**Kick-off memo: 5-axis vertical machining centre**

Contract shops that make pump housings, gearbox cases and mould inserts clamp each part three or four times. Every clamping costs time and accuracy. They need a 5-axis vertical machining centre that finishes five sides in one clamping and can also move all five axes at once. We plan 300 machines a year, at a works cost of no more than €170,000 each.

**Work**
- Parts up to 750 mm across, 450 mm high with fixture, and 500 kg
- Loaded by overhead crane straight down onto the middle of the table, through an opening at least 1,150 mm wide
- Travels of at least 650 x 550 x 500 mm
- Tool approach from vertical to 105° on either side
- Rapids of 35 m/min; cutting forces up to 4 kN
- Linear positioning within 8 µm

**Tools**
- Customers keep their HSK-A63 holders and their fixtures for 14 mm T-slots
- 20,000 rpm, 20 kW, and 85 Nm for short periods
- At least 50 tools on board, each up to 280 mm long and 7 kg, changed automatically

**Site**
- Two shifts a day, with flood coolant, in steel and aluminium
- Bay 3.0 m wide and 5.2 m deep, including the open work door and the chip outlet. The operator's panel may stand in the aisle, and service doors may open into the gangways.
- Installed height up to 3.7 m. On delivery it must pass a 3.2 m gate, with bolted-on units removed.
- No more than 13.5 t with coolant. Shop floors are not perfectly flat, and there will be no special foundation.
- Chips drop into the customer's bin, which is 800 mm high.
- Supplies are 400 V three-phase and 6 bar air.
- Guarding to ISO 16090-1

Layout, processes and suppliers are open. Please come back with a concept, the reasons for it, and an honest list of what it does not do well.

# The design

## What the largest part does to the machine

I put the tilt axis 70 mm above the table top, nearer the work's centre of mass. The top rim of a 750 x 450 mm part then sweeps a radius of √(375² + 380²) = 534 mm.

- Work weight about the tilt axis at 90°: 500 × 9.81 × 0.155 = 760 Nm.
- 4 kN at the rim: 2.1 kNm about the tilt axis, 1.5 kNm about the rotary axis.
- Tilted 90° to the front, the part lies between y = 70 and y = -380 from the table centre. Y therefore runs from -425 to 225, not evenly about the centre.

## Which side moves, and other main choices

| Choice | Taken | Rejected, at the brief's limits |
|---|---|---|
| Tilting | Table, borne at both ends | Tilting head: laid flat, its pivot length plus a 280 mm tool must be added to the travels. One-sided table: 500 kg at 665 mm puts 3.3 kNm on one bearing. |
| Linear axes | All three in the spindle | Travelling table: the moved mass changes with each part, and the chip opening must cover 550 mm of travel. |
| Rotary drives | Servo, planetary reducer, split spur wheel | Torque motors: no gears, but large special motors on two axes work against €170,000. |
| Tool store | Upright chain, 60 pots | Disc: 50 pots at 90 mm pitch need a 1.43 m circle. Standing on the 1.62 m change height, with pots, frame and roof, it reaches about 3.2 m and leaves no slack at the gate. |
| Work door | Round, turning about an upright pin | Sliding door: needs another 1,150 mm beside the opening, and a separate roof hatch for the crane. |
| Base | One hollow iron casting | Mineral casting: about a third of iron's stiffness and density, so equal stiffness saves no mass and costs room. |

## A column that stands on any floor

Round chip basin and column are one grey-iron casting with mostly 22 mm walls and 18 mm ribs. On three feet, an uneven floor cannot twist it. A recess in the column's front gives the swinging work room. Chips fall through an 860 x 640 mm shaft onto a conveyor that leaves at the rear.

Y slide, X slide and ram are ductile iron, which is stiffer than grey iron for the same moving mass. They run on size 45 roller guides. Screws have 20 mm lead:

- **Y:** 48 Nm direct gives 2π × 48 / 0.02 = 15 kN before losses; rated 13 kN.
- **X and Z:** 27 Nm through a 32:48 belt gives 12.7 kN before losses; rated 7 and 10 kN.
- **Speed:** 2,000 rpm × 20 mm = 40 m/min.

Glass scales read the slides directly, so screw growth stays out of the 8 µm. The ram weighs about 400 kg, which puts 12.5 Nm on its screw. A 28 Nm brake sits on the screw itself and holds the ram even if the belt breaks.

## Taking the play out of the table

Each rotary axis has one pinion and a 5:1 wheel. A toothed ring on the wheel is sprung against it: three springs compressed 9 mm at 149 N/mm, on a 171 mm radius, give 690 Nm. Both flanks of the pinion therefore bear.

For fixed-angle cutting, a piston clamps a thin disc on each axis. At 6 bar it would hold under 300 Nm, so I add 80 bar oil. A 170 mm piston gives 180 kN. With friction of 0.12 on two faces at 89 mm radius, that holds 3.8 kNm.

## A spindle at 24,000 rpm

A motor built round the shaft avoids a belt at this speed. The front bearings, 70 x 100 mm, reach 85 × 24,000 = 2.0 million mm/min, so they are hybrid and fed with oil-air. The rear pair sits in a sprung sleeve that lets the shaft grow. Disc springs clamp the holder with 18 kN. The release piston pushes with 24 kN (30 cm² at 80 bar).

## Tools through the left wall

X runs past the plate to -410, where a double gripper swaps tools through a shuttered opening. Its lower edge is at 1,150 mm: raised nose 1,520, less 55 of gripper drop, less a 315 mm tool. A spring alone should not hold 7 kg in the swing, so a pin locks each latch as the arm drops.

## The crane's way in

The door carries its own sector of roof. Open, it leaves about 1,300 mm at the front, and the nearest roof edge is 150 mm from the vertical through the table centre. A load wider than 300 mm is therefore lowered in front and drawn in, with the rope in the roof gap. The window plate laps the 12 mm laminated pane from outside, so a blow from within presses the pane onto steel. The mist extractor stands on the roof and takes no floor.

## Materials and processes at 300 a year

| Pieces | Material | Process, and what it asks |
|---|---|---|
| Column | GJL-300 | Sand-cast in cores, portal-milled; rooms open below, raised pads |
| Slides, ram, cradle | GJS-600 | Same; the Y slide's core windows also reach its screws |
| Rotary plate | GJS-600 | Sand-cast, turned, top ground |
| Tilt bearing blocks | GJL-300 | Sand-cast with draft, seats machined |
| Wheels, rings, pinions | 31CrMoV9 | Hobbed, nitrided, seats ground |
| Spindle shaft | 16MnCr5 | Turned, nose case-hardened, seats ground in one holding |
| Pots, 18,000 a year | PA6-GF30 | Injection-moulded; 3.5 mm walls, draft |
| Panels; linings | DC01; stainless 304 | Laser-cut and bent, 2.5 mm; no press tools |
| Ram cover | ABS | Thermoformed; slotted end holes let it grow against the iron |
| Door and post trim | Polyurethane | Cast; cheap moulds suit the volume |
| Console housings | Aluminium A356 | Sand-cast, milled |

Guides, ball screws, motors, reducers, bearings, chain, cam box, conveyor, chiller and controls are bought. X and Y share rails and scales; A and Z share a motor. Both serve the cost aim.

## Order of building

1. Set the column on its feet.
2. Build the table aside, with meshes and clamp gaps set. Lower and align it, then ream the dowel holes through bearing blocks and column together.
3. Fit Y, X and Z, then magazine, tube frame and the X and Y cable chains.
4. Insert the spindle cartridge from below; add ram covers, the Z cable chain and linings.
5. Add cabinet, services, panels, door and console.

## Check against the brief

The model has none of the changes named below as still needed: it still has the shorter Y travel with its present cable chain and bellows' flanges, three feet, one motor and pinion per wheel, the low conveyor motor and the present roof opening, and it lacks the guard lock's setting.

| Target | Verdict |
|---|---|
| Travels | Met: 735 x 650 x 560 mm, against 650 x 550 x 500 |
| Approach 105° | Tilt met: 120° either way. To the rear the nose reaches only y = 225, so the far end of tall parts is turned round and tilted to the front. There, at 105°, the top edge of the largest part lies at y = -464, 39 mm beyond the nose's reach. Before release, Y must run at least 39 mm further forward, but not at the two front corners, where the ram cover would then stand in the door's swing. Y's cable chain must sit further back for this and the bellows' flanges be shorter, or the frame's right post and the X slide strike them at the end of travel |
| Part 750 x 450 mm | Met: about 45 mm clear of the shut door's drip skirt |
| Opening, crane | Opening met: about 1,300 mm, against 1,150. Straight down missed: the rope reaches the centre, but parts over 300 mm wide must come in from the front. Straight down, a 750 mm part needs the roof open 375 mm all round, and the door pin and ram further back. Question to the buyer before release: will loading from the front do? |
| 500 kg, 4 kN | To be tested: feeds and clamps are sized for it, but the cradle's own tilt moment and the spindle's stiffness need measuring |
| 35 m/min | Met by gearing: 40 |
| 8 µm | To be tested |
| Holders, T-slots | Met: HSK-A63, 14 mm |
| Spindle | Motor data: 24,000 rpm, 24 kW, 72 Nm continuous and 100 Nm for short periods; bearing heat to be tested |
| 50 tools, 280 mm, 7 kg | Number and length met: 60 pots, and a 280 mm tool clears the opening's lower edge by 35 mm; holding 7 kg to be tested |
| Two shifts, flood coolant | Coolant is provided: a pump rated for 40 l/min at 4 bar feeds six nozzles. Life not shown: that of guides, screws, gears and spindle bearings must be worked out for two shifts before release |
| Bay | Met: 2.70 x 4.65 m, door swing included, against 3.0 x 5.2 m |
| Heights | Met: 3.32 m installed, against 3.7; 2.88 m without extractor and hose, against 3.2 |
| 13.5 t | Not yet shown: 11.9 t by estimate plus 0.3 t coolant leaves 1.3 t, so the first machine must be weighed before release |
| Uneven floor | Three feet; stability with the slides far right to be tested |
| Bin | Chute height met: 900 mm over an 800 mm bin. But the conveyor's gear motor hangs down to 780 mm close to the chute's right side, where a wider bin strikes it. It must be turned upward before release |
| 400 V, 6 bar | Met: mains units are rated for 400 V and air units for 6 bar; 45 kW draws 65 A before power factor, against a 100 A isolator |
| ISO 16090-1 | To be tested |
| €170,000 | Not costed; geared table, shared parts and bent panels serve it, but castings and bought units must be priced before release |

Weak spots I accept:

- The nose stops at y = 225, so the plate's rear 100 mm is reached only by turning it.
- Above a 450 mm part the raised nose leaves 270 mm, and only 116 mm where a 750 mm rim is tilted by 45°. Longer tools cannot pass over.
- Parts wider than the 650 mm plate must be packed up to turn clear of the fixed table wings.
- Above 690 Nm against the springs, gear play returns. The cradle hangs below the tilt axis, and by estimate its own weight exceeds that when it is tilted empty by 90°; a 500 kg part balances up to 760 Nm of it. Heavy cuts need the clamp, and so a fixed angle. Does the buyer need 4 kN with all five axes moving? Stiffer springs would not do: 2.1 kNm at the tilt wheel's 225 mm radius is 9 kN on a toothed ring 12 mm wide, more than its flanks bear. Each wheel would then need a second motor and pinion before release, working against the first, at the price of room and cost.
- At both front corners of X and Y travel, the door's leading edge swings past the ram cover with only about 10 mm to spare. Before release, the guard lock must be set to free the door only while the ram is clear of both, and the control to keep it out until the door is shut.
- With three feet, the centre of mass must stay left of the line from right to rear foot. At y = 1,200 that line is only 158 mm right of the table centre. Before release, a fourth foot must go under the column's right rear corner, set just clear of the floor after levelling, to catch the machine before it tips.
- The large castings may hide small voids; the first ones will be sectioned.

design.py (build123d, millimetres) builds the pieces and their assembly, and ends with product, the parts list, where each made piece names the folder of its shop programs. Its other words: bodies: what moves as one, the first standing still; joins: how the copies of a body hold; joints: a tree, each at 0 in the pose drawn; loops: pins that close a linkage; couples: gears, screws, belts and cables; followers: pushed along until they touch; springs: their two ends; cables: drawn only; order: each copy with the way it comes from, and how far; show: about six seconds of the product at work; along: threaded on before the wire is fixed; carries: the load of its use; yearly: how many are made in a year; spec: the ratings, loads, sizes and flows of such a product; drives: what moves each axis; tools: tool points with their payload; fills: oil, gas, sand, potting or vacuum in a vessel, not drawn; tolerances: datums, sizes and fits that matter, by piece. Part 1 of 11:

FILE: design.py
"""Five-axis vertical machining centre: three linear axes in the spindle, a tilting rotary table, a chain magazine and a round door."""

import functools
import itertools
from collections import defaultdict, namedtuple
from contextlib import contextmanager
from math import acos, atan, ceil, cos, degrees, hypot, pi, radians, sin, sqrt, tan

from build123d import *


# ---- Travels, and where the spindle nose stands
X_ENDS, Y_ENDS, Z_ENDS = (-410, 325), (-425, 225), (960, 1520)  # X spans the plate and runs on to the tool changer
NOSE_X, NOSE_Y, NOSE_Z = 45, -60, 1490
A_SWING = 120

# ---- Fits on diameter, and castings: height of a machined pad, machining stock, datum shoulder of a rail, least draft
BEARING_FIT, DOWEL_FIT, SHRINK_FIT, SLIP_FIT = 0.01, 0.015, 0.04, 0.04
PAD, STOCK, SHOULDER, DRAFT = 5, 4, (16, 6), 1.2
SPOT_FACE = 1.5  # depth of a screw head's seat in a cast skin

# ---- Column with its round base
PIVOT = (-40, 390)  # centre of the round base and of the door
BASE_R, BASE_FOOT_R, BASE_Z, CREASE_Z, RIM_Z, RIM_WALL = 1025, 985, 90, 295, 580, 30
TRACK_R, TRACK_Z = 990, (430, 490)  # groove for the door's rollers
BASE_LEFT = -620
BASE_WALL = 46  # under the door's track
COLUMN_X, COLUMN_Y, COLUMN_TOP, COLUMN_WALL = (-680, 780), (425, 2350), 1470, 22
RIBS_X, RIBS_Y, RIB = (-180, 300), (713, 1250, 1790), 18
RECESS_X, RECESS_BACK, RECESS_KNEE, RECESS_TOP = (-612, 480), 702, 1092, 1292
SHAFT_X, SHAFT_Y, SHAFT_Z, TUNNEL_Z = (-480, 380), (-300, 340), 300, 275  # chip shaft 860 x 640
DRIP_LIP, DRIP_LIP_Z, TROUGH_OVER, TROUGH_WALL = 14, 260, 28, 4  # the conveyor's trough reaches beyond the shaft's drip lip all round
SHELF_X, SHELF_FRONT = -830, -440  # carries the tilt drive
FEET, FOOT_Z = [(-720, -330), (900, 150), (-590, 2260)], 60
BASIN_FLOOR = [(-660, 500), (-480, 440), (SHAFT_Y[0], SHAFT_Z), (COLUMN_Y[0], SHAFT_Z)]
COLUMN_WINDOW_Z, LIFTING_BARS_Y, LIFTING_BAR_Z = (470, 1210), (610, 2080), 1320

# ---- Guides: rail width, height, hole pitch, screw; block top, width, length, floor gap, hole pattern, screw
Guide = namedtuple("Guide", "width height pitch bolt top block_w block_l gap across along block_bolt")
FLANGE_45 = Guide(45, 38, 105, 12, 60, 120, 140, 9.5, 100, 80, 12)  # rail 45, flange block 45
SQUARE_45 = Guide(45, 38, 105, 12, 70, 86, 140, 9.5, 60, 60, 10)  # rail 45, square block 45
FLANGE_15 = Guide(15, 15, 60, 4, 24, 47, 60, 4.3, 38, 30, 5)  # rail 15, flange block 15
LONG_RAIL_L, Z_RAIL_L, WIPER_RAIL_L = 1520, 1050, 1200

# ---- Slides: y from the spindle axis, z from the floor
Y_RAILS_X, Y_BLOCKS_Y = (-560, 680), (1140, 1760)
Y_SLIDE_X, Y_SLIDE_Y, Y_SLIDE_TOP, SLIDE_WALL, SLIDE_FLOOR = (-720, 800), (1050, 1850), 2630, 22, 35
Y_SLIDE_Z, Y_SLIDE_RIBS = COLUMN_TOP + FLANGE_45.top, (-300, 380)
X_RAILS_Z, X_BLOCKS_X = (1700, 2560), (-230, 350)
X_SLIDE_BACK, X_SLIDE_HALF, X_PLATE = Y_SLIDE_Y[0] - FLANGE_45.top, 175, 45
Z_RAILS_X, Z_BLOCKS_Z = (-120, 120), (1720, 2050)
RAM_HALF, RAM_FRONT, RAM_BACK, RAM_Z, RAM_WALL = 165, -125, 130, (120, 1170), 28  # z from the nose
X_SLIDE_NOSE, X_SLIDE_Z, NOSE_FLANGE = RAM_BACK + SQUARE_45.top, 1610, 30

# ---- Ball screws: nut, housing, supports and ends
Feed = namedtuple("Feed", "d body flange flange_t flats circle bolt rise housing_w journal end base support_w support_top fixed_l floating_l across along support_bolt sunk locknut")
FEED_40 = Feed(40, 63, 93, 14, 70, 78, 8, 85, 90, 30, 24, 51, 128, 38, 45, 32, 102, 23, 10, 0, (45, 10))  # ball nut 40, BK 30 with its locknut, BF 30
FEED_50 = Feed(50, 75, 110, 16, 85, 93, 10, 70, 110, 40, 32, 60, 160, 50, 61, 37, 130, 33, 12, 20, (58, 12))  # ball nut 50, BK 40 with its locknut, BF 40
LEAD, HOUSING_L = 20, 120
Y_SCREW_X, Y_SCREW_Z, Y_NUT_Y, Y_THREAD, Y_HEAD = sum(Y_RAILS_X) / 2, Y_SLIDE_Z - FEED_50.rise, 1500, 1200, 2130
X_SCREW_Z, X_NUT_X, X_THREAD = 1960, sum(X_BLOCKS_X) / 2, 1200
Z_NUT_Z, Z_THREAD, Z_MOTOR_Z, Z_SEAT_BACK = 820, 810, 2540, 620
BELT_SPAN, BELT_TEETH, BELT_PITCH, BELT_W = 239, (32, 48), 8, 38  # timing belt 8M
MOTOR_FACE, MOTOR_PLATE, MOTOR_PLATE_T, PULLEY_AT, PULLEY_W = 80, 260, 20, 108, 45  # from the end of the thread
COUPLING_AT, COUPLING_L = 85, 114
OVERTRAVEL, BUFFER_RING, BUFFER_SPIGOT, BUFFER_STEP = 2, 20, 12, 6  # a ring gives 8 at most, and until then no cover meets anything
TAKE_UP, JACK_BLOCK, JACK_GAP, JACK_Z = 5, (20, 50, 20), 5, 8  # slots and jack screws of belts and chain

# ---- Glass scales and oil metering blocks, between each slide and its bed
SCALE, SCALE_OVER, SCALE_LUG, HEAD_L, HEAD_LUG = (18, 46), 140, (20, 12), 70, (16, 6)
Y_SCALE_X, X_SCALE_Z, Z_SCALE_X = Y_RAILS_X[0] + 100, X_RAILS_Z[1] - 100, 57
METERING, METERING_PITCH, OIL_LINE_OUT = (60, 24, 20), 14, 10
Y_METERING_AT, X_METERING_AT = (Y_SCREW_X + 240, sum(Y_BLOCKS_Y) / 2), (X_NUT_X, 2200)

# ---- Motors and reducers: flange, spigot, hole circle, screw, shaft, key width
Drive = namedtuple("Drive", "flange spigot spigot_h circle bolt shaft shaft_l key flange_t")
SERVO_180 = Drive(180, 114.3, 3.2, 200, 12, 35, 79, 10, 20)  # servo 180
SERVO_130 = Drive(130, 110, 6, 145, 8, 24, 55, 8, 12)  # servo 130
PLANETARY = Drive(142, 130, 12, 165, 10, 40, 82, 12, 15)  # planetary square 142
KEY_RISE, SCREW_KEY_RISE, KEYWAY_RISE = 3, 2.4, 3.3
END_WASHER, PINION_RECESS, OUTPUT_COLLAR = (52, 5), (54, 10), 46
A_REDUCER_RATIO, A_REDUCER_L, C_REDUCER_RATIO, C_INPUT = 30, 210, 20, (140, 0, -130)

# ---- Table
TABLE_Z, TABLE_W, PLATE_D, PLATE_T, WELL_D, WELL_Z, WING_T, WING_GAP = 800, 800, 650, 70, 686, 722, 35, 175
SLOT_PITCH, SLOTS = 63, 9
T_SLOT = [(-7, 1), (-7, -14), (-11.5, -14), (-11.5, -23), (11.5, -23), (11.5, -14), (7, -14), (7, 1)]  # T-slot 14
A_Z, EAR_R, CRADLE_X, EARS_X, CRADLE_Z = 870, 155, (-600, 540), (-500, 440), 548
DECK_Z, C_BEARING_Z, C_FLOOR_Z, PAN_Z, PAN_WALL = 670, 665, 575, 360, 8
PAN_GASKET_T, NUT_RING_T, TAIL_SHIM_T = 1.5, 12, 5
Ring = namedtuple("Ring", "bore outside height web collar inner_circle outer_circle bolt")
C_RING, A_RING = Ring(325, 450, 60, 365, 412, 342, 430, 8), Ring(200, 300, 45, 245, 266, 215, 285, 6)  # axial-radial bearings YRT 325 and YRT 200
Gears = namedtuple("Gears", "module wheel pinion width")
C_GEARS, A_GEARS, BACKLASH = Gears(4, 100, 20, 42), Gears(5, 90, 18, 58), 0.1  # each gear's teeth are cut thinner by the backlash
MESH_SLOT = 0.4  # each reducer slides so far either way, and a jack screw sets its pinion to 0.2 of backlash in the wheel
# Each wheel is split: three die springs turn a toothed ring against it with 690 Nm, so that both flanks of the pinion bear through runout and warming
SCISSOR_T, SCISSOR_BORE, SCISSOR_R, SCISSOR_ANGLES = 12, 300, 171, (15, 135, 255)
DIE_SPRING, WIND_UP, SHOULDER_SCREW = (20, 42), 10, (8, 6, 11)  # spring: diameter, fitted length; screw: shoulder, thread, its length
C_SPAN, A_SPAN = (g.module * (g.wheel + g.pinion) / 2 for g in (C_GEARS, A_GEARS))
GEAR_HUB, GEAR_PILOT, WHEEL_WEB, C_FLOOR_T, C_BOSS_D, PAN_W, PLATE_BOSS = 8, 15, 38, 25, 250, 280, (130, 670)
PLATE_SEAL_R, DRIVE_SEAL, TAIL_SEAL = (298, 308), (260, 290, 16), (130, 160, 12)
DRIVE_SEAL_LEAD, TAIL_SEAL_LEAD, SEAL_LEAD_ANGLE = 15, 8, 20  # DIN 3760: the lead-ins over which the lips are pushed
HUB_D, HUB_CIRCLE, CABLE_WAY_D, ENCODER = 100, 72, 80, (200, 50, 226, 8)  # angle encoder: body, height, flange, its thickness
# Each rotary axis has a disc clamp: 80 bar on the pinned 170 piston give 180 kN, which hold 3800 Nm on the disc's two faces. Without oil, the motors' brakes hold the axes.
# The disc bends freely between its seat and the clamped rim: closing its gap takes 0.6 kN and 90 MPa, and the piston's lift leaves room for 30 K of growth of the cradle
CLAMP_BORE, CLAMP_INSIDE, CLAMP_D, CLAMP_L, CLAMP_CIRCLE, PISTON_L, CLAMP_PORT = 170, 168, 250, 50, 226, 27, (0, 62)
DISC_D, DISC_T, DISC_PLAY, PISTON_LIFT, DISC_SEAT, DISC_SHIM = 188, 1.5, 0.1, 0.5, (92, 2), (118, 8)  # seat and shim: diameter, height
CLAMP_SUNK, CLAMP_MOUTH, RETURN_SPRING_L, PISTON_PINS, HUB_DOWEL = 14, (200, 15), 9, (140, 3, 12), (16, 32)  # pins: circle, number, depth in the cylinder
HUB_DOWEL_HOLE, DOWEL_POSITION = 16.03, 0.02  # a hub's dowels are tight in the hub, and slide into holes of this size and zone of position in plate or cradle
WALL_X, SHEET = -630, 2.5  # left wall of the work room; panel thickness
A_BEARING_X, DRIVE_BLOCK_X, DRIVE_BLOCK_Y, DRIVE_BLOCK_TOP, GEAR_COVER_T = -665, (-784, WALL_X - SHEET), (-360, 270), 1128, 16
HOOD_X, HOOD_FRONT, HOOD_Z, HOOD_SLOPE, HOOD_R = 550, -225, 1125, 42, 70
TAIL_BLOCK_X, TAIL_BEARING, TAIL_COLLAR, BLOCK_FOOT = (HOOD_X + SHEET, 655), (100, 180, 46), 30, 40

# ---- Spindle cartridge: z from the nose
NOSE_D, NOSE_CAP, FLANGE_D, FLANGE_T, CARTRIDGE_D = 130, 32, 235, 25, 200
HOUSING_TOP, CARRIER_FLANGE, CARRIER_TOP, STATOR, ROTOR = 510, 545, 560, (93, 170, 200, 460), (64, 92, 220, 440)
FRONT_BEARING, REAR_BEARING, SPACER_L, REAR_BEARING_Z = (70, 100, 16), (55, 80, 13), 40, 520
FRONT_FIT, REAR_FIT = 0.012, 0.015  # the inner rings just stay tight as they grow at full speed
FRONT_PLAY, SPACER_OFFSET = 0.008, 0.02  # the front outer rings lie free in their bore, and the longer inner spacer gives back the preload that the fit adds to the back-to-back pair
DRAWBAR_D, SPRING_D, SPRING_Z, DRAWBAR_Z, DRAWBAR_THREAD, SIGNAL_Z, BLAST_D = 18, 36, (240, 480), (33, 625), (12, 1.25), 605, 4
HSK_FLOOR, KNOCK_OUT = 10, 0.5  # HSK-A63: the holder's floor lies so far ahead of its face, and the cone pushes it out by so much
RELEASE_STROKE, RELEASE_GAP, FINGERS, FINGER_THROW, FINGER_SEAT_Z, CONE_TOP = HSK_FLOOR + KNOCK_OUT, 4.5, 6, 3, 41, 53
SHAFT_TOP, ENCODER_WHEEL, SLEEVE_D, BEARING_SLEEVE_Z, CARRIER_FLOOR = 590, (50, 80, 10), 100, (514, 548), 506
JACKET_SEALS_Z, JACKET_GROOVES_Z, JACKET_GROOVES = (210, 450), (231, 429), 10
NOSE_THREAD, HOUSING_END, NOSE_RELIEF_Z = (125, 1.5), 18, NOSE_CAP - 3
FLINGER_D, FLINGER_Z, BALANCING_CIRCLE = 99, (2, 8.5), 90
PASSAGE_D, PASSAGE_CIRCLE, NOSE_CIRCLE, CROSSING_Z = 5, 185, 112, 137
PASSAGE_ANGLES = {"purge air": 0, "oil-air": 90, "water in": 180, "water out": 270, "oil return": 235}
WATER_D, REAR_OIL_ANGLE = 8, 135
# Spent oil gathers in a well under each pair of bearings, and is sucked off through the return passage
FRONT_WELL, REAR_WELL, CARRIER_END, OIL_DAM = (90, 26), (84, 499), 492, (64, 70, 19)  # wells: diameter, floor
RETURN_ANGLE, REAR_DRAIN_Z = PASSAGE_ANGLES["oil return"], REAR_WELL[1] + 2
HSK_FLANGE, HSK_FLANGE_T, HSK_L, HSK_GROOVE = 63, 26, 32, 18  # HSK-A63
HSK_MOUTH, HSK_TAPER = 48.01 + 6.3 / 9.98, 1 / 9.98  # HSK-A63: 48.01 at 6.3 behind the face
HSK_BORE, HSK_CHAMBER, HSK_SHOULDER, HSK_SLOT, HSK_SLOT_DEPTHS, HSK_NOTCH = 34, 40, 18.1, 12.54, (10, 6), 16  # HSK-A63
RECEIVER_AT, CORE_PLUG_AT = (140, -40), (-128, 67)  # in the ram's underside
SPARE_PORTS_AT, PORT_CIRCLE = [(-146, 10), (-130, 10), (-152, 48), (-152, 104), (154, 16), (125, 48), (110, 82)], 160
NOZZLES_X, NOZZLE_Y, NOZZLE_BAR_Z = [side * (42 + 18 * k) for side in (-1, 1) for k in range(6)], -108, 95
GALLERY_D, GALLERY_Z, FEED_PIPES_AT, FEED_PIPE = 6, 112, [(-123, -98), (123, -98)], (10, 1.5, 450)

# ---- Ram covers, sleeve and rear wall of the work room
SHELL = 4  # plastic covers
COVER_FRONT, COVER_Z, COVER_RECESS, EYE_Z = -195, (88, 1186), 10, 202
SLEEVE_X, SLEEVE_Y, SLEEVE_Z, SLEEVE_SEAM_Z = (-X_SLIDE_HALF - SHEET, 415), (160, 900), (1604, 2684), 1660
KINK_X, KINK = 170, 5  # from there the undersides of sleeve and chain hood rise to the right
KINK_AT = Pos(KINK_X, 0, SLEEVE_Z[0]) * Rot(0, -KINK, 0)
CHAIN_HOOD_X, CHAIN_HOOD_Y, CHAIN_HOOD_SWEEP = (178, SLEEVE_X[1]), (-105, 180), 25  # its front sweeps back to the right, and so stays inside the door's swing over all of X and Y
SLEEVE_CLEATS_Z, SLEEVE_CLEAT, SLEEVE_SCREWS_Y = (1860, 2340), (60, 160, 6), SLEEVE_Y[1] - 15  # cleat: foot, height, thickness
Z_PLEATS_Y, Z_PLEATS_TOP, Z_PLEATS_FOOT_Y, Z_PLEATS_FOOT_W = (122, 148), 2750, (149, 172), 140
WIPER_X, WIPER_PLATE_X, PLEATS_X, PLEATS_Y, PLEATS_Z = (-243, 490), (-303, 525), (-790, 1060), (426, 452), (1480, 2735)
WIPER_PLATE_T, WIPER_T, WIPER_STRIP, WIPER_RAIL_Z, WIPER_BLOCKS_X = 4, 12, (25, 6), 2757, (-80, 300)
PLEATS_FLANGE_Y, PLEATS_FLANGE_Z, PLEATS_END_T = 480, (1530, 2700), 2  # the bellows' end plates are screwed to flanges behind the folds
GUIDE_Y, GUIDE_TOP, SHOE, SHOE_GRIP, SHOE_PLAY = PLEATS_Y[1] + 2, 1510, (60, 38, 30), 10, 0.5  # lip behind the bellows' foot, and the shoes that ride on it
LINING_TOP, LINING_SEAM_X, HEADER_Z, LEDGE_Z, LEDGE_T = 1535, 110, 2720, 1498, 1.5
SIGN_X, SIGN_Z, SIGN_T, SIGN_PITCH = (450, 565), (1365, 1495), 1, 117

# ---- Enclosure
TUBE, TUBE_WALL, SILL_Z, ROOF_Z = 60, 4, 100, 2785
LEFT, RIGHT, FRONT, REAR = -1455, 957, -470, 2647  # outside of the tube frame; front of the magazine housing
CHAMFER_X, CHAMFER_Y, PLINTH_Z, ROOF_R = -1345, -395, (75, 592), 50
PLINTH_BOSSES = [(BASE_LEFT - 60, z) for z in (200, 400)]
WINDOW_X, WINDOW_Z = (-1340, -1010), (760, 2360)
BEAM_Y, FRONT_POST_Y, RIGHT_POST_Y = PLEATS_Y[0] + WIPER_PLATE_T + FLANGE_15.top, -330, 900
LEFT_OUTRIGGERS_Y, RIGHT_OUTRIGGERS_Y, OUTRIGGER_PLATE = (600, 2250), (1900, 2250), 12
HEAVY_WALLS, GUSSET = {"Left outrigger": 6}, (250, 135)  # the left outriggers carry the cabinet as well
RIGHT_SEAM_Y = 1790
MIST_PORT, MIST_D, MIST_RISER, MIST_Z = (-110, 2550), 200, (-1088, -283), 3080
EXTRACTOR_X, EXTRACTOR_Y, EXTRACTOR_TOP = (-1355, -807), (-63, 737), 3320

# ---- Round door and its post: radii and angles about the pivot
DOOR_ANGLE, DOOR_SWING, DOOR_SPAN, DOOR_OFFSET, STILE_T, DOOR_GAP = -46, 70, 77, 90, 4, 4
DOOR_R, SKIN_R, JAMB_R, SKIRT_R, DRIP_R, ROUND_WALL_R = 1225, 1160, 1130, 1085, 915, 1115
DOOR_Z, MASK_Z, DRIP_Z, RIB_T, FOOT_RIB_R = (429, 2838), (600, 2722), (520, 625, 880), 6, 1100
PANE_Z, PANE_ANGLES, MASK_SEAM_Z, MASK_LINES_Z, SEAL = (1000, 2400), (1.5, 61), 1778, (655, 935, 2655), (20, 4.5)
# Behind the mask the steel door stands out as a bay, which carries the pane and clears the chain hood
WINDOW_T, BAY_Z, BAY_ANGLE = 3, (920, 2711), -1.8
BAY_R = DOOR_R - SHELL - WINDOW_T
PANE_T, PANE_LAP, PANE_PLAY, GLAZING_T, PANE_BAR_W = 12, 30, 10, 1.5, 20
ROLLER_D, ROLLER_ANGLES, ROLLER_R = 52, (5, 62), 1030
HANDLE_ANGLE, HANDLE_Z = -3, (1090, 1990)
# Under the round wall an apron parts the work room from the gutter in which the door's hooks run; the shut door's trailing stile fills that gutter
APRON_R, APRON_ENDS, APRON_TAB, APRON_PLAY, GUTTER_PLAY = DRIP_R - 9, (-47, 2), (60, 34), 6, 8  # tab: width, length
POST_LUG = (-126, -121.6)
ROUND_ROOF_Z, ROOF_LAP_X = ROOF_Z + SHEET, 220  # the round roof laps onto the header from there
POST_CREASE, ROUND_WALL_START, ROUND_WALL_Z, WALL_PLAY = -129.5, -43, 850, 12
LOCK_X, LOCK_TOP, TONGUE_W, TONGUE_T, TONGUE_Y, TONGUE_WINDOW = 960, 2865, 26, 3, (-DOOR_OFFSET - 36, 70 - DOOR_OFFSET), (12, 10)
LOCK_Z = DOOR_Z[1] + TONGUE_T / 2
PIVOT_D, PIVOT_SPIGOT, PIVOT_PLATE_T, PIVOT_TOP = 40, 36, 10, 2875

# ---- Magazine and tool changer
POTS, CHAIN_PITCH, SPROCKET_TEETH, CHAIN_ROLLER = 60, 90, 24, 28
SPROCKET_R = CHAIN_PITCH / 2 / sin(pi / SPROCKET_TEETH)
CHAIN_SPAN = (POTS - SPROCKET_TEETH) / 2 * CHAIN_PITCH
GRIPPER_R, GRIPPER_DROP, CHANGE_Y = 330, 55, -10
GRIPPER_X, GRIPPER_Z = X_ENDS[0] - GRIPPER_R, Z_ENDS[1] - HSK_GROOVE
POT_OFFSET, POT_REACH, POT_L, POT_WALL, POT_DEPTH, POT_LUG = 45, 55, 93, 3.5, 36, 24
TIP_STROKE, KNOB_D, KNOB_W, KNOB_PLAY, TIP_FORK_W, TIP_ROD_Z, POT_GUIDE_T, MAGAZINE_R = 50, 28, 28, 0.1, 40, -31, 4, 445
POT_ROLLER, POT_ROLLER_OUT, POT_ROLLER_STUD = (19, 6), 4.2, (5, 10)  # it stands off the knob's middle toward the guide, its edges within the knob's round
POT_X, SPROCKET_Z = GRIPPER_X - GRIPPER_R + POT_OFFSET, Z_ENDS[1] + POT_REACH + POT_OFFSET + SPROCKET_R
CHAIN_X, MAGAZINE_PLATE_X = -962, (-925, -910)
# A welded frame carries plate and cam box: a box beam on two legs, each of two cheeks and a foot on the column
MAGAZINE_BEAM, MAGAZINE_BEAM_Y, MAGAZINE_BEAM_Z = (100, 200, 8), (180, 1660), 1665
MAGAZINE_LEGS_Y, LEG_FOOT_W, LEG_FOOT_Z, LEG_FOOT_T, CHEEK_T, CHEEK_PITCH = (900, 1560), 260, (1235, 1415), 20, 12, 120
SHUTTER_Y, SHUTTER_Z, SHUTTER_LIFT, SHUTTER_LAP, SHUTTER_ROD = (-400, 375), (1150, LINING_TOP), 400, 15, (-662, -300)

# ---- Cabinet and services
CABINET_X, CABINET_Y, CABINET_Z = (LEFT, -950), (520, 2580), (SILL_Z + TUBE, 1280)
SERVICE_DOOR_T, HINGE_OUT, HINGE_SIDE = 20, 12, 10
CABINET_DOOR, MAGAZINE_DOOR, FLUID_DOOR = (960, 1040), (660, 1300), (700, 1200)
ISOLATOR_AT, MAINS_AT, DUCTS_Z, DUCT_Y, DUCT_PITCH = (2380, 610), (-1200, 240), (425, 660), (650, 2250), 25
FLUID_X, FLUID_Y, FLUID_Z, FLUID_T = 805, (1070, 1720), (400, 1410), 3
STAND_X, STAND_Y, STAND_Z, STAND_T = (-280, 400), (2140, 2570), 1800, 6
TANK_X, TANK_Y, TANK_Z, TANK_T = (-750, 950), (2700, 3350), (80, 400), 3
CHUTE_Y, PUMP_AT, LIFT_PUMP_AT, BASKET_AT, BASKET = (3430, 3750), (760, 3150), (540, 2500), (680, 2860), (300, 160, 180)

# ---- Ways of cables and hoses
DRAG_CHAIN, DRAG_ROOM, DRAG_R, DRAG_PITCH, DRAG_TONGUE, CARRIER_T = (126, 50), (112, 38), 150, 50, (30, 3), 4  # outside, inside, bend radius
TRAY_U, TRAY_SIDE, TRAY_T, TRAY_DROP = (-98, 82), 45, 2, 19  # from the trunk's centre line
TRUNK_X, TRUNK_Y, TRUNK_Z = (-1100, COLUMN_X[1] - PAD - TRAY_U[0]), COLUMN_Y[1] - PAD - TRAY_U[0], 1232
FRONT_TRUNK_Z, LEFT_TRAY_Y, SIDE_TRAY_L, RISER_Y, ENTRY_T = 1170, 1450, 440, 1840, 12
Y_CHAIN_Y, Y_SHELF_Y, X_CHAIN_X, X_CHAIN_Y, X_SHELF_X, X_SHELF_Z, Z_CHAIN_X, Z_CHAIN_Y, Z_CHAIN_Z = 1490, (1100, 1680), 220, 1510, (-240, 790), 2338, 335, 335, 2180
RAM_WINDOW, GROMMET_LIP, GROMMET_BARB = (44, 130), 4, 0.8

# ---- Console
ARM_PIVOT, ARM_ANGLE, ARM_REACH, ARM_KNEE, ARM_D, ARM_Z, ARM_TOP = (185, -520), -20.5, 1196, 1045, 80, 175, 1120
ARM_HUB, ARM_PIN_D, ARM_PIN_L, ARM_SWING, CONSOLE_SWING, STOP_R, CONSOLE_STOP = 100, 50, 100, 90, 120, 38.5, 150
STOP_PIN_D, STOP_PIN_L, STOP_PIN_IN = 10, 30, 22
CONSOLE_ANGLE, KNUCKLE_Z, BAR_Z, BAR_D, CONSOLE_X = -30, 1150, 1230, 60, -292
SCREEN, SCREEN_Y, SCREEN_Z = (520, 398), (-45, 20), 1477
KEYBOARD_W, KEYBOARD_Y, KEYBOARD_T, KEYBOARD_TILT = 440, (-390, -34), 50, 35

# ---- Materials and finishes
GREY_IRON, DUCTILE, PLATE, PANEL, STAINLESS = "cast iron GJL-300", "ductile iron GJS-600", "mild steel S235", "steel DC01", "stainless steel 304"
ALLOY, CASE, ALUMINIUM, CAST_ALUMINIUM = "alloy steel 42CrMo4", "case-hardening steel 16MnCr5", "aluminium 6061-T6", "aluminium A356"
CARBON, NITRIDING, GALVANISED, RESIN, RUBBER = "steel C45", "nitriding steel 31CrMoV9", "galvanised steel DX51D", "cast polyurethane", "black rubber"
DARK, WHITE, BLUE, GREY, SILVER = "#33363c paint", "#e8e8e1 paint", "#27384a paint", "#c4c7c9 paint", "#9a9b9b paint"
BLACK, WHITE_PLASTIC, STEEL, BLACKENED, BRIGHT = "#141417 plastic", "#e8e8e1 plastic", "steel", "blackened steel", "stainless steel"
POWER, SIGNAL, CONTROL, EARTH, AIR_TUBE, WATER_TUBE, OIL_TUBE = (f"{colour} plastic" for colour in ("#e8761c", "#3c8f3a", "#6f7275", "#b5c22e", "#2f6fd0", "#8fb8c9", "#d8b45a"))

# ======== Sketches and features

X, Y, Z = Vector(1, 0, 0), Vector(0, 1, 0), Vector(0, 0, 1)
CUT, KEEP = Mode.SUBTRACT, Mode.INTERSECT
FAR = 4000  # through everything


def polar(radius, angle, centre=(0, 0)):
    return centre[0] + radius * cos(radians(angle)), centre[1] + radius * sin(radians(angle))


def circle_of(diameter, count, start=0, centre=(0, 0)):
    return [polar(diameter / 2, start + 360 * k / count, centre) for k in range(count)]


def spaced(first, last, count):
    return [first + (last - first) * k / (count - 1) for k in range(count)]


def grid(us, vs):
    return [(u, v) for u in us for v in vs]


def about(middle, width):
    return middle - width / 2, middle + width / 2


def inset(ends, by):
    return ends[0] + by, ends[1] - by


def mid(ends):
    return sum(ends) / 2


def cells(ends, ribs, wall, rib):
    """The rooms between two walls and the ribs between them."""
    edges = [ends[0] + wall, *(edge for at in ribs for edge in about(at, rib)), ends[1] - wall]
    return list(zip(edges[::2], edges[1::2]))


def outline(points):
    """A face through corners (u, v); a third number rounds that corner."""
    corners, path = [Vector(p[0], p[1]) for p in points], []
    for k, (point, corner) in enumerate(zip(points, corners)):
        if len(point) == 2:
            path.append([corner])
            continue
        back, on = (corners[k - 1] - corner).normalized(), (corners[(k + 1) % len(corners)] - corner).normalized()
        half = acos(back.dot(on)) / 2
        leg = point[2] / tan(half)
        path.append([corner + back * leg, corner + (back + on).normalized() * (point[2] / sin(half) - point[2]), corner + on * leg])
    edges = []
    for here, after in zip(path, path[1:] + path[:1]):
        if len(here) == 3:
            edges.append(Edge.make_three_point_arc(*here))
        if (after[0] - here[-1]).length > 1e-6:
            edges.append(Edge.make_line(here[-1], after[0]))
    return Face(Wire(edges))


def rect(us, vs, radius=0):
    corner = (radius,) if radius else ()
    return outline([(us[0], vs[0], *corner), (us[1], vs[0], *corner), (us[1], vs[1], *corner), (us[0], vs[1], *corner)])


def disc(diameter, at=(0, 0)):
    return Face(Wire.make_circle(diameter / 2, Plane((*at, 0))))


def band(inner, outer, first, last, centre=(0, 0)):
    """Part of a ring, between two angles."""
    near, far = ([polar(radius, angle, centre) for angle in spaced(first, last, 3)] for radius in (inner, outer))
    return Face(Wire([Edge.make_line(near[0], far[0]), Edge.make_three_point_arc(*far), Edge.make_line(far[2], near[2]), Edge.make_three_point_arc(*near[::-1])]))


def strip(points, thickness=SHEET, radius=None):
    """The section of a bent sheet. One face runs through the points and the metal lies to its left; a third number is that bend's inside radius."""
    corners = [Vector(p[0], p[1]) for p in points]
    ways = [(b - a).normalized() for a, b in zip(corners, corners[1:])]
    near, far = [], []
    for point, corner, before, after in zip(points, corners, ways[:1] + ways, ways + ways[-1:]):
        other = corner + Z.cross(before + after) * (thickness / (1 + before.dot(after)))
        turn, inside = before.cross(after).Z, point[2] if len(point) > 2 else radius or thickness
        radii = [(), ()] if abs(turn) < 1e-9 else [(inside,), (inside + thickness,)][:: -1 if turn > 0 else 1]
        near.append((corner.X, corner.Y, *radii[0]))
        far.append((other.X, other.Y, *radii[1]))
    return outline(near + far[::-1])


def gear_outline(module, teeth):
    """Involute teeth of 20 degrees, one of them on +x, with the root fillets that the hob leaves."""
    pitch, depth, slope = module * teeth / 2, 1.25 * module, tan(radians(20))
    base, tip, root, half = pitch * cos(radians(20)), pitch + module, pitch - depth, (pi * module / 2 - BACKLASH) / 2
    rounding = [(hypot(root, rolled), (half + depth * slope + rolled + nose) / pitch - atan(rolled / root)) for rolled, nose in zip(spaced(0, depth / slope, 3), (0, module / 28, 0))]
    flank = [(radius, half / pitch + slope - radians(20) - tan(acos(base / radius)) + acos(base / radius)) for radius in spaced(rounding[2][0], tip, 3)[1:]]
    edges = []
    for angle in spaced(0, 360, teeth + 1)[:-1]:
        rising, falling = ([polar(radius, angle + side * degrees(width)) for radius, width in rounding + flank][::-side] for side in (-1, 1))
        following = polar(root, angle + 360 / teeth - degrees(rounding[0][1]))
        for side, after in ((rising, falling[0]), (falling, following)):
            edges += [Edge.make_three_point_arc(*side[:3]), Edge.make_three_point_arc(*side[2:]), Edge.make_line(side[4], after)]
    return Face(Wire(edges))


def across(axis, at):
    """The plane across an axis. Its sketches are in (y, z), (x, z) or (x, y)."""
    return Plane.YZ.offset(at) if abs(axis.X) else Plane.XZ.offset(-at) if abs(axis.Y) else Plane.XY.offset(at)


def facing(way, at, x_dir=None):
    """A place whose z points that way."""
    return Plane(at, x_dir=x_dir or (Y if abs(way.X) else X), z_dir=way).location


def prism(axis, ends, *sketches, mode=Mode.ADD, place=Location(), draft=0):
    """Extrudes sketches, or lists of corners, along an axis from one end to the other; with draft they narrow on the way."""
    faces = [place * (across(axis, ends[0]) * (outline(s) if isinstance(s, list) else s)) for s in sketches]
    way = ((place * Pos(axis)).position - place.position) * (1 if ends[1] > ends[0] else -1)
    if draft:
        faces = [face if face.normal_at().dot(way) > 0 else -face for face in faces]
    extrude(faces, abs(ends[1] - ends[0]), dir=way, taper=draft, mode=mode)


def parted(axis, parting, ends, *sketches, **how):
    """Extrudes to both sides of a mould's parting, with draft."""
    for end in ends:
        prism(axis, (parting, end), *sketches, draft=DRAFT, **how)


def block(xs, ys, zs, radius=0, **how):
    prism(Z, zs, rect(xs, ys, radius), **how)


def rod(axis, ends, diameter, *centres, **how):
    prism(axis, ends, *[disc(diameter, at) for at in centres or [(0, 0)]], **how)


def cored(*rooms, radius=15):
    """Takes out rooms (xs, ys, zs) with all their corners rounded."""
    boxes = [Solid.make_box(*(high - low for low, high in room), Plane([low for low, _ in room])) for room in rooms]
    add([box.fillet(radius, box.edges()) for box in boxes], mode=CUT)


def vaulted(*rooms, radius=20, haunch=12):
    """Takes out rooms (xs, ys, zs) with round upright corners and a haunch under the ceiling."""
    with BuildPart(mode=Mode.PRIVATE) as cores:
        for xs, ys, zs in rooms:
            block(xs, ys, zs, radius)
        chamfer([edge for core in cores.solids() for edge in core.edges().group_by(Axis.Z)[-1]], haunch)
    add(cores.part, mode=CUT)


# A plain drilled hole: its mouth, the way in, its diameter and depth
Drilling = namedtuple("Drilling", "at along d depth")


def inward(radius, angle, z, diameter, to_radius):
    """A drilling toward the z axis."""
    return Drilling((*polar(radius, angle), z), (*polar(-1, angle), 0), diameter, radius - to_radius)


def drill(drillings):
    add([Solid.make_cylinder(hole.d / 2, hole.depth, Plane(hole.at, z_dir=hole.along)) for hole in drillings], mode=CUT)


def slots(centres, width):
    """Slots along u that give a screw its take-up."""
    return [rect(about(u, width + 2 * TAKE_UP), about(v, width), width / 2) for u, v in centres]


def turned(profile, mode=Mode.ADD, place=Location()):
    """Revolves a section in (r, z) about z."""
    section = outline(profile) if isinstance(profile, list) else profile
    revolve(place * (Plane.XZ * section), Axis.Z.located(place), mode=mode)


def stepped(start, *steps, lead=(0, 0), **how):
    """A round bar along z from start: each step is (diameter, where it ends). Its two ends are chamfered by lead; negative flares a bore."""
    profile = [(0, start)]
    for diameter, end in steps:
        profile += [(diameter / 2, profile[-1][1]), (diameter / 2, end)]
    (first, _), (last, end) = profile[1], profile[-1]
    if lead[1]:
        profile[-1:] = [(last, end - abs(lead[1])), (last - lead[1], end)]
    if lead[0]:
        profile[1:2] = [(first - lead[0], start), (first, start + abs(lead[0]))]
    turned([*profile, (0, end)], **how)


def piped(points, radius, diameter, bore=0):
    """A rod or tube through the points, bent to that radius."""
    with BuildLine(mode=Mode.PRIVATE) as path:
        FilletPolyline(*points, radius=radius)
    section = Face(Wire.make_circle(diameter / 2), [Wire.make_circle(bore / 2)] if bore else [])
    add([Solid.sweep(Plane(edge @ 0, z_dir=edge % 0) * section, Wire([edge])) for edge in path.edges()])
    return path.wire()


def keyed(diameter, key, ends, rise=KEY_RISE, **how):
    """A shaft with its key on +x, or with mode=CUT a bore with its keyway."""
    rod(Z, ends, diameter, **how)
    block((0, diameter / 2 + rise), about(0, key), ends, **how)


# ======== The list of pieces, their places and their screws

PIECES, SHAPES = {}, {}
PLACES, BODIES, HOLES = defaultdict(list), defaultdict(list), defaultdict(dict)
BODY_OF, JOINS, STEPS = {}, [], [[]]

# Coarse pitch, clearance hole, head, counterbore and key of socket screws
Thread = namedtuple("Thread", "pitch clearance head counterbore key")
THREADS = {4: Thread(0.7, 4.5, 7, 7.5, 3), 5: Thread(0.8, 5.5, 8.5, 10, 4), 6: Thread(1, 6.6, 10, 11, 5), 8: Thread(1.25, 9, 13, 15, 6),
           10: Thread(1.5, 11, 16, 18, 8), 12: Thread(1.75, 13.5, 18, 20, 10), 16: Thread(2, 17.5, 24, 26, 14), 20: Thread(2.5, 22, 30, 33, 17)}
BUTTON_HEADS = {5: (9.5, 2.75, 3), 6: (10.5, 3.3, 4), 8: (14, 4.4, 5)}
# The lengths that the maker stocks
CAP_LENGTHS = {4: [16], 5: [30], 6: [25, 100], 8: [30, 45, 110], 10: [30, 40, 70], 12: [40, 60, 130, 160], 16: [60, 160], 20: [65]}
BUTTON_LENGTHS = {5: [10, 16], 6: [10, 16], 8: [16]}

# A screw hole in a piece's own coordinates: its mouth, the way in, the screw, its depth, and its counterbore's depth (None if tapped); a dowel's hole is reamed
ScrewHole = namedtuple("ScrewHole", "at along size depth sunk reamed")
# In long patterns the holes are wider by so much (ISO 273 coarse for M6), and take up the scatter of their pitch
WIDER_HOLES = {**dict.fromkeys(("Wiper", "Left bellows", "Right bellows", "Work lamp"), 1),
               **dict.fromkeys(("Slide scale", "Z scale", "Wiring duct", "Terminal row", "Mist extractor", "Cabinet cooler", "Right rear panel", "Right front panel", "Rear panel", "Left front panel",
                                "Magazine roof", "Magazine plate", "Magazine front", "Mounting plate", "Wall lap strip", "Tank lid"), 0.4)}


def hole_solids(hole, wider=0):
    if hole.reamed:
        return [Solid.make_cylinder(hole.size / 2, hole.depth, Plane(hole.at, z_dir=hole.along))]
    thread, mouth = THREADS[hole.size], Plane(hole.at, z_dir=hole.along)
    if hole.sunk is None:
        bores = [(hole.size, hole.depth), (round(hole.size - thread.pitch, 1), hole.depth + 2 * thread.pitch)]
    else:
        bores = [(thread.clearance + wider, hole.depth + 0.3), (thread.counterbore + wider, hole.sunk)]
    return [Solid.make_cylinder(diameter / 2, depth, mouth) for diameter, depth in bores if depth]


def listed(name, entry, shape):
    """Enters a piece in the list. Its function then ends with the holes of the screws that go through it or into it."""

    @functools.cache
    @functools.wraps(shape)
    def drilled():
        with BuildPart() as part:
            add(shape())
            if HOLES[name]:
                add([solid for hole in HOLES[name].values() for solid in hole_solids(hole, WIDER_HOLES.get(name, 0))], mode=CUT)
        return part.part

    PIECES[name], SHAPES[name] = entry, drilled
    return drilled


def made(name, material, finish, **more):
    return functools.partial(listed, name, {"folder": name.lower().replace(" ", "_"), "material": material, "finish": finish, **more})


def bought(name, what, kg=None, finish=STEEL, **more):
    return functools.partial(listed, name, {"bought": what, "finish": finish, **({"grams": round(kg * 1000)} if kg else {}), **more})


def thread(male, diameter, pitch, ends, at=(0, 0)):
    return {"male": male, "d": diameter, "pitch": pitch, "from": [*at, ends[0]], "to": [*at, ends[1]]}


def piece_of(copy):
    return copy.rpartition("-")[0]


def place_of(copy):
    return PLACES[piece_of(copy)][int(copy.rpartition("-")[2]) - 1]


def way_in(place, way):
    return (place * Pos(way)).position - place.position


def lay(piece, body, place=Location()):
    """One more copy of a piece; gives its name."""
    PLACES[piece].append(place)
    copy = f"{piece}-{len(PLACES[piece])}"
    BODIES[body].append(copy)
    BODY_OF[copy] = body
    return copy


def step(names, *moves, **how):
    """The next step of assembly; the moves lead from the place outward."""
    if len(moves) == 1:
        how.update({"from": list(moves[0].normalized()), "travel": round(moves[0].length)})
    elif moves:
        how["path"] = [list(move) for move in moves]
    STEPS[-1].append({"put": list(names), **how})


def put(piece, body, place=Location(), *moves, **joins):
    """Lays a copy, fits it, and joins it: weld="Post-1"."""
    copy = lay(piece, body, place)
    step([copy], *moves)
    for kind, others in joins.items():
        JOINS.extend([copy, other, kind] for other in ([others] if isinstance(others, str) else others))
    return copy


@contextmanager
def group(name, *moves, **how):
    """What is put inside is built aside, then fitted as one."""
    STEPS.append([])
    yield
    steps = STEPS.pop()
    STEPS[-1].append({"group": name, "steps": steps})
    step([f"@{name}"], *moves, **how)


def note_hole(copy, place, size, depth, sunk=None, reamed=False):
    own = place_of(copy).inverse() * place
    at, along = (tuple(round(v, digits) + 0.0 for v in vector) for vector, digits in ((own.position, 7), (way_in(own, -Z), 10)))
    key, piece = tuple(round(v, 2) for v in at + along), piece_of(copy)
    if key not in HOLES[piece] or sunk is None and depth > HOLES[piece][key].depth + 0.1:
        HOLES[piece][key] = ScrewHole(at, along, size, depth, sunk, reamed)
        if sunk is None and "bought" in PIECES[piece]:
            end = Vector(at) + Vector(along) * depth
            PIECES[piece].setdefault("threads", []).append({"male": False, "d": size, "pitch": THREADS[size].pitch, "from": list(at), "to": list(end)})


def screw_name(size, length, button=False):
    name = f"{'Button' if button else 'Cap'} screw M{size}x{length}"
    if name not in PIECES:
        standard = f"{'ISO7380' if button else 'ISO4762'} M{size}x{length}"
        bought(name, standard, finish=BRIGHT if button else BLACKENED)(functools.partial(make_screw, size, length, button))
    return name


def screws(size, through, into, way, face, spots, grip, sunk=0, button=False, place=Location(), bite=1.5, singly=False, then=()):
    """Screws that come from `way` and pass through `grip` of one or more copies into another, whose face lies at `face` on that axis.
    They go in together or singly; `then` is the rest of their way out of a casting."""
    length = next(n for n in (BUTTON_LENGTHS if button else CAP_LENGTHS)[size] if n >= grip - sunk + bite * size)
    name, names = screw_name(size, length, button), []
    for spot in spots:
        seat = place * facing(way, across(way, face).from_local_coords(spot))
        names.append(lay(name, BODY_OF[into], seat * Pos(0, 0, grip - sunk)))
        note_hole(into, seat, size, length - grip + sunk + 2 * THREADS[size].pitch)
        for copy in [through] if isinstance(through, str) else through:
            note_hole(copy, seat * Pos(0, 0, grip), size, grip, sunk)
    for some in [[name] for name in names] if singly else [names]:
        step(some, way_in(place, way) * (length + sunk + 3), *then)
    return names


def panel_screws(through, into, way, face, spots, grip=SHEET, button=True, **how):
    return screws(6, through, into, way, face, spots, grip, button=button, bite=1, **how)


def screw_in(piece, into, place, size, depth, *then):
    """A fitting, nipple or set screw whose thread points along -z of its place."""
    note_hole(into, place, size, depth)
    return put(piece, BODY_OF[into], place, way_in(place, Z) * (depth + 5), *then)


def dowel(size, length, seat, place, depth, *then):
    """A hardened dowel, driven so deep into the face at the place."""
    name = f"Dowel {size}x{length}"
    if name not in PIECES:
        bought(name, f"hardened dowel pin ISO 8734 {size} m6 x {length}", material=STEEL)(functools.partial(make_pin, size + DOWEL_FIT, length))
    note_hole(seat, place, size, depth + 1, reamed=True)
    return put(name, BODY_OF[seat], place * Pos(0, 0, -depth), way_in(place, Z) * (length + 3), *then, press=seat)


def copies(piece):
    return [place * SHAPES[piece]() for place in PLACES[piece]]


# ======== Standard parts and drive units


def make_screw(size, length, button):
    head, height, key = BUTTON_HEADS[size] if button else (THREADS[size].head, size, THREADS[size].key)
    crown = [(head / 2, 0.15 * height), (0.37 * head, 0.75 * height, 0.3 * head), (0.24 * head, height)] if button else [(head / 2, 0.9 * height), (0.45 * head, height)]
    with BuildPart() as part:
        turned([(0, -length), (size / 2 - 0.6, -length), (size / 2, 0.6 - length), (size / 2, 0), (head / 2, 0), *crown, (0, height)])
        prism(Z, (0.45 * height, height), circle_of(key / cos(pi / 6), 6), mode=CUT)
    return part.part


def make_ring(bore, outside, height):
    with BuildPart() as part:
        turned(rect((bore / 2, outside / 2), (0, height)))
    return part.part


def make_pin(diameter, length):
    with BuildPart() as part:
        rod(Z, (0, length), diameter)
        chamfer(part.edges().filter_by(GeomType.CIRCLE), min(diameter / 10, 2))
    return part.part


def make_locknut(bore, outside, height):
    with BuildPart() as part:
        turned(rect((bore / 2, outside / 2), (0, height)))
        with PolarLocations(outside / 2, 4):
            Box(4, 6, 2 * height, mode=CUT)
    return part.part


def locknut(name, bore, pitch, outside, height, what="slotted locknut", shape=make_locknut):
    bought(name, f"{what} M{bore}x{pitch}", None, BLACKENED, material=STEEL, threads=[thread(False, bore, pitch, (0, height))])(functools.partial(shape, bore, outside, height))


def make_o_ring(bore, cord):
    with BuildPart() as part:
        Torus((bore + cord) / 2, cord / 2)
    return part.part


for bore, cord in ((165, 3), (16, 2), (9, 1.5)):
    bought(f"O-ring {bore}", f"ORING {bore}x{cord}", None, RUBBER, material="rubber NBR")(functools.partial(make_o_ring, bore, cord))


def make_shaft_seal(bore, outside, width):
    """Its lip points to +z."""
    lip, rim = bore / 2, outside / 2
    with BuildPart() as part:
        turned([(lip + 2, 0), (rim, 0), (rim, width), (rim - 3, width), (rim - 3, 3), (lip + 5, 3), (lip + 4, width - 2), (lip + 2, width - 2), (lip, width - 4), (lip, width - 5), (lip + 2, 3)])
    return part.part


def make_fitting(size, flats, height, bore):
    """A thread of 6 under a hexagon and a round head."""
    with BuildPart() as part:
        stepped(-6, (size, 0), (flats - 1, height), lead=(0.5, 1))
        prism(Z, (0, 5), circle_of(flats / cos(pi / 6), 6))
        rod(Z, (-6, height), bore, mode=CUT)
    return part.part


for name, what, sizes in (("Push-in fitting", "push-in fitting M6 for a tube of 6", (6, 11, 20, 4)), ("Water fitting", "push-in fitting M10 for a tube of 10", (10, 14, 20, 7)),
                          ("Grease nipple", "grease nipple DIN 71412 M6", (6, 7, 11, 2)), ("Banjo fitting", "banjo fitting M10, 250 bar", (10, 17, 13, 5))):
    bought(name, what, None, "zinc steel", material=STEEL, threads=[thread(True, sizes[0], THREADS[sizes[0]].pitch, (-6, 0))])(functools.partial(make_fitting, *sizes))
for diameter in (PASSAGE_D, GALLERY_D):
    bought(f"Plug {diameter}", f"expander sealing plug {diameter}", material=STEEL)(functools.partial(make_pin, diameter + SHRINK_FIT, 4.5))


def make_set_screw(size, length):
    with BuildPart() as part:
        stepped(-length, (size, 0), lead=(0.15 * size, 0.6))
        prism(Z, (-size / 2, 0), circle_of(size / 2 / cos(pi / 6), 6), mode=CUT)
    return part.part


bought("Set screw", "ISO4026 M8x10", None, BLACKENED)(functools.partial(make_set_screw, 8, 10))


def make_precision_locknut(bore, outside, height):
    """Two radial set screws M6 press brass pads into the shaft's thread"""
    with BuildPart() as part:
        add(make_locknut(bore, outside, height))
        for radial in (Rot(0, 0, angle) * facing(X, (outside / 2, 0, height / 2)) for angle in (-45, 45)):
            rod(Z, (-1, 0), 6, mode=CUT, place=radial)
            prism(Z, (-4, 0), circle_of(3 / cos(pi / 6), 6), mode=CUT, place=radial)
    return part.part


@made("End washer", CARBON, BLACKENED)
def make_end_washer():
    with BuildPart() as part:
        rod(Z, (0, END_WASHER[1]), END_WASHER[0])
    return part.part


@made("Jack block", CARBON, BLACKENED)
def make_jack_block():
    """Its jack screw pushes along -x, on a face at x = 0."""
    with BuildPart() as part:
        block((JACK_GAP, JACK_GAP + JACK_BLOCK[0]), about(0, JACK_BLOCK[1]), (0, JACK_BLOCK[2]))
    return part.part


def make_race(bore, outside, height, inner):
    split, rib = (bore + outside) / 4 + (0 if inner else 0.05), (outside - bore) / 16
    low, high = about(height / 2, height / 3 + (0 if inner else 0.1))
    edge = (bore if inner else outside) / 2
    with BuildPart() as part:
        turned([(edge, 0), (split, 0), (split, low), (split + rib, low), (split + rib, high), (split, high), (split, height), (edge, height)])
    return part.part


def bearing(name, what, sizes, kg):
    for ring in ("inner", "outer"):
        bought(f"{name} {ring} ring", f"{what} {sizes[0]} x {sizes[1]} x {sizes[2]}", kg / 2)(functools.partial(make_race, *sizes, ring == "inner"))

def rail_section(guide, play=0):
    side, waist, top = guide.width / 2 + play, 0.325 * guide.width + play, guide.height + play
    half = [(side, 0), (side, 0.35 * guide.height), (waist, 0.5 * guide.height), (waist, 0.65 * guide.height), (side, 0.8 * guide.height), (side, top)]
    return half + [(-u, v) for u, v in half[::-1]]


def make_rail(guide, length):
    with BuildPart() as part:
        prism(X, about(0, length), rail_section(guide))
    return part.part


def make_guide_block(guide):
    with BuildPart() as part:
        block(about(0, 0.76 * guide.block_l), about(0, guide.block_w), (guide.gap, guide.top))
        block(about(0, guide.block_l), about(0, 1.85 * guide.width), (guide.gap, guide.top - 2))  # end caps with wipers
        prism(X, about(0, guide.block_l), rail_section(guide, 0.04), mode=CUT)
    return part.part


def guideway(name, guide, length, rail_kg, block_kg):
    what = f"linear {'roller' if guide.width > 20 else 'ball'} guide size {guide.width} x {length} with two blocks"
    bought(f"{name} rail", what, rail_kg)(functools.partial(make_rail, guide, length))
    bought(f"{name} block", what, block_kg)(functools.partial(make_guide_block, guide))


guideway("Slide", FLANGE_45, LONG_RAIL_L, 16.5, 3.2)
guideway("Ram", SQUARE_45, Z_RAIL_L, 11, 3.1)
guideway("Wiper", FLANGE_15, WIPER_RAIL_L, 1.7, 0.2)


def make_glass_scale(length):
    """Along x on its bed; the head's blade runs between the sealing lips on top."""
    with BuildPart() as part:
        block(about(0, length), about(0, SCALE[0]), (0, SCALE[1]))
        block(about(0, length + 2 * SCALE_LUG[0]), about(0, SCALE[0]), (0, SCALE_LUG[1]))
        block(about(0, length - 40), about(0, 4), (SCALE[1] - 22, SCALE[1]), mode=CUT)
    return part.part


def make_scale_head(gap):
    """In its scale's coordinates; the slide's face lies at z = gap."""
    with BuildPart() as part:
        block(about(0, HEAD_L), about(0, SCALE[0]), (SCALE[1] + 1, gap))
        block(about(0, HEAD_L + 2 * HEAD_LUG[0]), about(0, SCALE[0]), (gap - HEAD_LUG[1], gap))
        block(about(0, 40), about(0, 3), (SCALE[1] - 20, gap))
    return part.part


# X and Y take the same scale, as they take the same rails
SCALES = {name: (ends[1] - ends[0] + SCALE_OVER, gap) for name, ends, gap in (("Slide", X_ENDS, FLANGE_45.top), ("Z", Z_ENDS, FEED_40.rise + FEED_40.base))}
for axis_name, (length, gap) in SCALES.items():
    what = f"sealed absolute glass scale {length - SCALE_OVER:.0f} with scanning head, 5 V"
    bought(f"{axis_name} scale", what, length / 700, "aluminium")(functools.partial(make_glass_scale, length))
    bought(f"{axis_name} scale head", what, 0.2, SILVER)(functools.partial(make_scale_head, gap))


@bought("Metering block", "piston metering block for guide oil, six outlets", 0.2, "brass")
def make_metering_block():
    length, width, height = METERING
    with BuildPart() as part:
        block(about(0, length), about(0, width), (0, height), 2)
        rod(Y, about(0, width + 16), 10, *grid((-METERING_PITCH, 0, METERING_PITCH), [OIL_LINE_OUT]))
    return part.part


def make_servo_case(face, length):
    half, corner = face.flange / 2, face.circle / sqrt(8) - 1.1 * face.bolt
    with BuildPart() as part:
        block((-half, half), (-half, half), (-length, 0), 8)
        prism(Z, (-length, -face.flange_t), *[rect(about(u, 2 * (half - corner)), about(v, 2 * (half - corner)), 8) for u, v in grid((-half, half), (-half, half))], mode=CUT)
        rod(Z, (0, face.spigot_h), face.spigot - 0.02)
        rod(Z, (-length - 25, -length), 0.7 * face.flange)  # encoder cap
        rod(Z, (-length - 45, -length - 25), 26, (-22, 0), (22, 0))  # power and signal sockets
        stepped(-60, (face.shaft + 10.1, -39.9), (face.shaft + 0.1, face.spigot_h), mode=CUT)
    return part.part


def make_drive_shaft(face):
    with BuildPart() as part:
        stepped(-59.95, (face.shaft + 10, -39.95), (face.shaft, face.shaft_l))
        keyed(face.shaft, face.key, (0.38 * face.shaft_l, face.shaft_l))
    return part.part


def make_output_shaft(hub, tail=-59.95):
    """A reducer's shaft: the hub lies between these two heights, against its collar, and stands 0.5 beyond its end."""
    with BuildPart() as part:
        rod(Z, (tail, 0), PLANETARY.shaft)
        stepped(-59.95, (PLANETARY.shaft + 10, -39.95), (OUTPUT_COLLAR, hub[0]))
        keyed(PLANETARY.shaft + 2 * BEARING_FIT, PLANETARY.key, (hub[0], hub[1] - 0.5))
    return part.part


SOCKETS_Z = {}


def servo(name, what, face, length, kg):
    SOCKETS_Z[name] = -length - 35
    bought(f"{name} case", what, kg - 1, "#1d1e21 paint")(functools.partial(make_servo_case, face, length))
    bought(f"{name} shaft", what)(functools.partial(make_drive_shaft, face))


servo("Y motor", "servo motor 180 flange 48 Nm 2000 rpm 400 V 10 kW", SERVO_180, 225, 42)
servo("X motor", "servo motor 180 flange 27 Nm 3000 rpm 400 V 6 kW", SERVO_180, 200, 28)
servo("Brake motor", "servo motor 180 flange 27 Nm 3000 rpm 400 V 6 kW, cooled and sealed, with holding brake", SERVO_180, 250, 32)
servo("C motor", "servo motor 130 flange 22 Nm 4000 rpm 400 V 5 kW, water-cooled and sealed, with holding brake", SERVO_130, 265, 20)
MOTORS = {"A": ("Brake motor", 1), "Z": ("Brake motor", 2), **{axis: (f"{axis} motor", 1) for axis in "CXY"}}  # each axis's motor, and which copy of it


def make_ball_screw(feed, length, end):
    """Along z; the thread ends at z = 0, and the driven end stands above it."""
    with BuildPart() as part:
        stepped(-length - feed.floating_l, (feed.journal, 2 - length), (feed.d, 0), (feed.journal, feed.fixed_l + 15), (feed.end, end))
        keyed(feed.end, 8 if feed.end < 30 else 10, (feed.fixed_l + 20, end), SCREW_KEY_RISE)
    return part.part


def make_ball_nut(feed):
    with BuildPart() as part:
        stepped(-HOUSING_L / 2 - feed.flange_t, (feed.flange, -HOUSING_L / 2), (feed.body - 0.04, HOUSING_L / 2 - 5))
        block((-FAR, FAR), about(0, feed.flats), (-FAR, FAR), mode=KEEP)
        rod(Z, (-HOUSING_L, HOUSING_L), feed.d + 0.1, mode=CUT)
    return part.part
